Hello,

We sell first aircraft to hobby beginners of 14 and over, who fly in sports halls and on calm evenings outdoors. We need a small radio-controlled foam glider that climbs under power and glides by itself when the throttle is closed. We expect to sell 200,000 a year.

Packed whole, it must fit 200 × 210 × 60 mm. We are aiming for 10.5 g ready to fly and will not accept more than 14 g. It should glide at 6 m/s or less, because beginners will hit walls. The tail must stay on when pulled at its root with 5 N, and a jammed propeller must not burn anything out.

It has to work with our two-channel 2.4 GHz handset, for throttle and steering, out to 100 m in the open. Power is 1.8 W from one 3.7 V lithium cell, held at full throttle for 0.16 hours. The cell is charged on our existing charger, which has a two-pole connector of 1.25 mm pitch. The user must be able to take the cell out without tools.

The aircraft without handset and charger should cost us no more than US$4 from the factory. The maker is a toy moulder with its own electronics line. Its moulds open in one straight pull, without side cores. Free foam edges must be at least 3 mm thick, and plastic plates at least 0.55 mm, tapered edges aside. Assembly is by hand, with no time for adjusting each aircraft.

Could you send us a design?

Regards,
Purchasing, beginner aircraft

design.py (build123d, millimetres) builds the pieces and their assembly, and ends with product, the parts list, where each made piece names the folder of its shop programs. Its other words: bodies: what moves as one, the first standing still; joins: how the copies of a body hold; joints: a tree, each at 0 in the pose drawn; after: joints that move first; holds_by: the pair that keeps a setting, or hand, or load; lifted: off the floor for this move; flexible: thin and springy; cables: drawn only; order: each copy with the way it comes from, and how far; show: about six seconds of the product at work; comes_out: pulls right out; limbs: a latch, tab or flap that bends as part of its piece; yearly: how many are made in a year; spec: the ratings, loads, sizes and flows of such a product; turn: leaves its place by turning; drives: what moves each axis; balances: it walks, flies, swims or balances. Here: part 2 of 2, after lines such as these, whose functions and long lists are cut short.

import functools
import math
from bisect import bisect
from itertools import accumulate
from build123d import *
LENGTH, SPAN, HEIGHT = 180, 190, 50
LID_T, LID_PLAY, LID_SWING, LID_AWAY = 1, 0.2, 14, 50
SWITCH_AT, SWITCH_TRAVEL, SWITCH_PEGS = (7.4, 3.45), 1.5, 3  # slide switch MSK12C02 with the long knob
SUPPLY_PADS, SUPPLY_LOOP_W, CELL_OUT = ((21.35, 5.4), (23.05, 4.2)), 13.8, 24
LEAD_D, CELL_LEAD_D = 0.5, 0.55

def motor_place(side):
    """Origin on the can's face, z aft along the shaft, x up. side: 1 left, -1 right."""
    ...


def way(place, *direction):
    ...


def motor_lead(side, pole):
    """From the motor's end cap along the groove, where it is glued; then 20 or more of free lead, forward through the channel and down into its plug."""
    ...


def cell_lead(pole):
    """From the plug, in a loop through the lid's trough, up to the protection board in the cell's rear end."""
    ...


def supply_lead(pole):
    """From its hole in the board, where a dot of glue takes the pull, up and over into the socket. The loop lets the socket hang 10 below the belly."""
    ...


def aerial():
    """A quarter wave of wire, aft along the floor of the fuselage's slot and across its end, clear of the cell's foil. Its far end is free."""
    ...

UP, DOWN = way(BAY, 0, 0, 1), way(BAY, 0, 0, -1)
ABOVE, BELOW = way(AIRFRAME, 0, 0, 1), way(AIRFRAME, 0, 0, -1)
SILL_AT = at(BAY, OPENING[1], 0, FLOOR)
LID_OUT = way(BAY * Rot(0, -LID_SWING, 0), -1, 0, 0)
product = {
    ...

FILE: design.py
    # VBAT: the cell, 3.0 to 4.2 V, 1.2 A at 15C, cut off by its own protection board; by its keyed plug and the socket's two leads to J4 and J1.
    # Full power draws 0.5 A and lasts 9 minutes; level flight draws 0.2 A. Two jammed propellers draw 1.1 A for 0.3 s.
    # VSW: VBAT behind Q1 (4 A), whose gate the slide switch SW1 pulls down: switching off cuts both motors and the logic.
    # +2V8: from VSW by U4, 250 mA at most, 25 mA drawn: radio U2 (aerial wire on J6), controller U1, gyro U3 and lamp D1, all on the board.
    # Left motor: VSW on socket J2, returned by Q2 (5.7 A, PWM, flywheel diode D2); red and blue leads in the left groove.
    # Right motor: VSW on socket J3, returned by Q3 and D3; white and black leads in the right groove. No brakes and no encoders.
    # Jam cut-out: R7 to R10 bring each motor's back EMF to U1 between pulses. If one is driven for 0.3 s at under half its due speed,
    # U1 stops both until the throttle has been closed; the can has warmed by 3 K.
    "cables": [
        *[{"d": LEAD_D, "finish": f"{colour} plastic", "through": motor_lead(side, pole)}
          for side, pole, colour in ((-1, -1, "black"), (-1, 1, "white"), (1, -1, "blue"), (1, 1, "red"))],
        *[{"d": CELL_LEAD_D, "finish": f"{colour} plastic", "through": lead(pole)} for lead in (cell_lead, supply_lead) for pole, colour in ((-1, "black"), (1, "red"))],
        {"d": LEAD_D, "finish": "white plastic", "through": aerial()},
    ],
    "order": [
        {"group": "receiver", "steps": [
            {"put": ["Receiver board-1"]},
            {"put": ["Switch body-1", "Switch knob-1"], "from": [0, -1, 0], "travel": 8},
            {"put": ["Motor socket-1", "Motor socket-2"], "from": [0, -1, 0], "travel": 8}]},
        {"group": "bay", "steps": [
            {"put": ["Bay frame-1"]},
            {"put": ["@receiver"], "from": UP, "travel": 10}]},
        {"group": "wing", "steps": [
            {"put": ["Wing-1"]},
            {"put": ["Motor case-1", "Motor rotor-1"], "from": way(motor_place(1), -1, 0, 0), "travel": 10},
            {"put": ["Motor case-2", "Motor rotor-2"], "from": way(motor_place(-1), -1, 0, 0), "travel": 10}]},
        {"put": ["Fuselage-1"]},
        {"put": ["Nose weight-1"], "from": BELOW, "travel": 15},
        {"put": ["@bay"], "from": DOWN, "travel": 28},
        {"put": ["Motor plug-1", "Motor plug-2"], "from": UP, "travel": 8},  # the wing is held above the saddle, within the leads' free length
        {"put": ["@wing"], "from": ABOVE, "travel": 18},
        {"put": ["Tail keeper-1"], "from": ABOVE, "travel": 10},
        {"put": ["Fin-1"], "from": ABOVE, "travel": 15},
        {"put": ["Tailplane-1"], "from": BELOW, "travel": 10},
        {"put": ["Tail clip-1"], "from": BELOW, "travel": 20},
        {"put": ["Left propeller-1", "Right propeller-1"], "from": way(motor_place(1), 0, 0, 1), "travel": 8},
        {"group": "connector", "steps": [  # mated outside the bay; the socket's leads were soldered to the board with its other parts
            {"put": ["Battery socket-1"]},
            {"put": ["Battery plug-1"], "from": DOWN, "travel": 6}]},
        {"put": ["@connector"], "from": DOWN, "travel": CELL_OUT},
        {"put": ["Battery-1"], "from": DOWN, "travel": CELL_OUT},
        {"put": ["Battery lid-1"], "turn": {"at": SILL_AT, "axis": [0, -1, 0], "angle": LID_SWING}, "from": LID_OUT, "travel": LID_AWAY},
    ],
    "show": [
        {"move": {"power switch": SWITCH_TRAVEL}, "seconds": 0.5},
        {"light": True, "seconds": 0.3},
        {"move": {"left propeller": 1300, "right propeller": 1300}, "seconds": 2, "steady": True},  # climb
        {"move": {"left propeller": 1700, "right propeller": 2500}, "seconds": 1.4, "steady": True},  # turn left
        {"move": {"left propeller": 2900, "right propeller": 2900}, "seconds": 1.4, "steady": True},  # turn right
        {"move": {"left propeller": 3240, "right propeller": 3240}, "seconds": 0.8},  # throttle back and glide
    ],
    "spec": {"size": [LENGTH, SPAN, HEIGHT], "grams": 10.5, "volts": 3.7, "watts": 1.8, "run_hours": 0.16},
}
